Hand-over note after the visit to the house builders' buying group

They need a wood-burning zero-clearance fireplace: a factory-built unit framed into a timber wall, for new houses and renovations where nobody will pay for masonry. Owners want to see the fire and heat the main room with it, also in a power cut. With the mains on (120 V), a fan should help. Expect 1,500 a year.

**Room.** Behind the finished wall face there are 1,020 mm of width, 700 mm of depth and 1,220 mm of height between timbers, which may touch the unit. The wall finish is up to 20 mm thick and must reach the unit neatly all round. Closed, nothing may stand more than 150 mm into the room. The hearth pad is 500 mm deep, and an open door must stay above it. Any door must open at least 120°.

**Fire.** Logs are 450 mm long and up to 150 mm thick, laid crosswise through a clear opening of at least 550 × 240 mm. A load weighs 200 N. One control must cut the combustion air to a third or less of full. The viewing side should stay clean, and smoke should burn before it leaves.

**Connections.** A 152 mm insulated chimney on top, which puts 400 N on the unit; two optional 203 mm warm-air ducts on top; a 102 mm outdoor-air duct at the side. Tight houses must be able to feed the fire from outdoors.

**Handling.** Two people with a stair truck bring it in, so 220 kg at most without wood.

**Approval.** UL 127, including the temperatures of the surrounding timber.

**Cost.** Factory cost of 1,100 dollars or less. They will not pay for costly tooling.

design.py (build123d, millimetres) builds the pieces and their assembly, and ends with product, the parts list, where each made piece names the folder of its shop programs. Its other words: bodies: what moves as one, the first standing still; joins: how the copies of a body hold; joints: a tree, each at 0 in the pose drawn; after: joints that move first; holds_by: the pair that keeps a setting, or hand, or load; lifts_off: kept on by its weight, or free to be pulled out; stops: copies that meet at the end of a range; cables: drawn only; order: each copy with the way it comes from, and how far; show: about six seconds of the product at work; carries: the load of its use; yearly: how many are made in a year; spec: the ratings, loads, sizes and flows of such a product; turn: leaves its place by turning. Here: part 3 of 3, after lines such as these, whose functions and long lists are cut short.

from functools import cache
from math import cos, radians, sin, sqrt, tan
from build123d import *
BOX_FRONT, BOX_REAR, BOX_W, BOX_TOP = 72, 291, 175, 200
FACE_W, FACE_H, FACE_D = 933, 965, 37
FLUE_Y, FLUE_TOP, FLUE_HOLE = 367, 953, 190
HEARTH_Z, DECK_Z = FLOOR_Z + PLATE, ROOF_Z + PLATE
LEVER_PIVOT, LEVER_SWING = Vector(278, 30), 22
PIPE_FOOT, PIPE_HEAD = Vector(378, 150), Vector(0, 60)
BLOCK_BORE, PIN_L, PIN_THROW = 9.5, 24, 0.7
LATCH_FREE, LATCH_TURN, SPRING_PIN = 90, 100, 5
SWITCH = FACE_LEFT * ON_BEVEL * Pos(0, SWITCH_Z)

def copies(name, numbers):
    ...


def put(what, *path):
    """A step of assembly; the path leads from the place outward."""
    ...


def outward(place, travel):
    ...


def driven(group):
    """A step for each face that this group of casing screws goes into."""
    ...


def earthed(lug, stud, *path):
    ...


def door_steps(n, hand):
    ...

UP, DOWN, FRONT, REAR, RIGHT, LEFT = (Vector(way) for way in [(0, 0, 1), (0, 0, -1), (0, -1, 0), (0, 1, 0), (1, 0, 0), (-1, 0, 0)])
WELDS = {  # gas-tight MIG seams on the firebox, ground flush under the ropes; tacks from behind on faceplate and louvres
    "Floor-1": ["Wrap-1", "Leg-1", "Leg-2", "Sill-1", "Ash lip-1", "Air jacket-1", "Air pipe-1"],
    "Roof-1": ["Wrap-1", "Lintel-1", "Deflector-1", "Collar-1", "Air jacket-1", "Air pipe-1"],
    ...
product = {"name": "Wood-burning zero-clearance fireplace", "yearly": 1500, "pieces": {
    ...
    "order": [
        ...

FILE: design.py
        *[put(copies("Brick", (n, n + 2)), UP * 54, (FRONT + way) * 10, FRONT * 350) for n, way in ((1, LEFT), (2, RIGHT))],
        *[put(name, UP * 140, FRONT * 220) for name in ("Log holder-1", copies("Log holder screw", (1, 2)), "Front brick-1")],

        {"group": "faceplate", "steps": [
            {"group": "bracket", "steps": [{"put": ["Control bracket-1"]}, put("Stud-11", RIGHT * 20)]},
            {"put": ["Faceplate left-1"]}, put("@bracket", REAR * 50), put(["Faceplate top-1", "Faceplate bottom-1", "Cross bar-1"], RIGHT * 100),
            put("Faceplate right-1", RIGHT * 100), *earthed(2, 11, LEFT * 14, REAR * 50), put("Rocker switch-1", outward(SWITCH, 40)),
            {"group": "speed control", "steps": [{"put": ["Speed control-1", "Speed shaft-1"]}, put("Control nut-1", RIGHT * 20), put("Speed wheel-1", RIGHT * 20)]},
            put("@speed control", REAR * 50)]},
        put("@faceplate", FRONT * 100), *driven("faceplate"),
        *[step for k, louvre in enumerate(("lower louvre", "upper louvre")) for step in (
            {"group": louvre, "steps": [{"put": [f"Slat carrier-{3 * k + 2}"]}, put(WELDS[f"Slat carrier-{3 * k + 2}"], FRONT * 30),
                                        put(copies("Slat carrier", (3 * k + 1, 3 * k + 3)), REAR * 30)]}, put(f"@{louvre}", FRONT * 100))],
        *driven("louvres"),
        put(copies("Hinge pin", range(1, 5)), UP * 30, FRONT * 80),
        put(copies("Set screw", (1, 2)), LEFT * 12), put(copies("Set screw", (3, 4)), RIGHT * 12),
        {"group": "left door", "steps": [*door_steps(2, "Left"), put("Handle nut-1", REAR * 30), put("Meeting rope-1", FRONT * 30)]},
        {"group": "right door", "steps": [*door_steps(1, "Right"), put("Spring pin-1", RIGHT * 40), put("Latch-1", RIGHT * 40)]},
        *[put(f"@{hand} door", UP * (PIN_L + 0.5), FRONT * 170) for hand in ("left", "right")]],  # the doors are hung open, then shut
    "show": [{"move": {"latch": LATCH_FREE}, "seconds": 0.6}, {"move": {"right door": 110}, "seconds": 1}, {"move": {"left door": 110}, "seconds": 1},
             {"move": {"left door": 0}, "seconds": 1}, {"move": {"right door": 0}, "seconds": 1}, {"move": {"latch": 0}, "seconds": 0.6},
             {"move": {"air": -LEVER_SWING, "speed": 180}, "seconds": 0.8}],

    "carries": [{"on": ["Right slab-1", "Left slab-1"], "newtons": 200}, {"on": ["Collar-1"], "newtons": 400}],  # a load of wood; 3.7 m of chimney
    "spec": {"size": [FACE_W, 751, 1098], "grams": 206000, "volts": 120, "watts": 70,
             "flows": [{"of": "air", "in": PIPE_FOOT + UP * (BOX_TOP + 1), "out": PIPE_HEAD + UP * (DECK_Z + 10), "open": {"air": 0}, "bore": 40},  # primary air, from under the blade
                       {"of": "air", "in": [0, FLUE_Y, 400], "out": [0, FLUE_Y, FLUE_TOP - 10], "open": {"air": 0}, "bore": 30}]},  # smoke; its throat is a slot 36 x 620
}
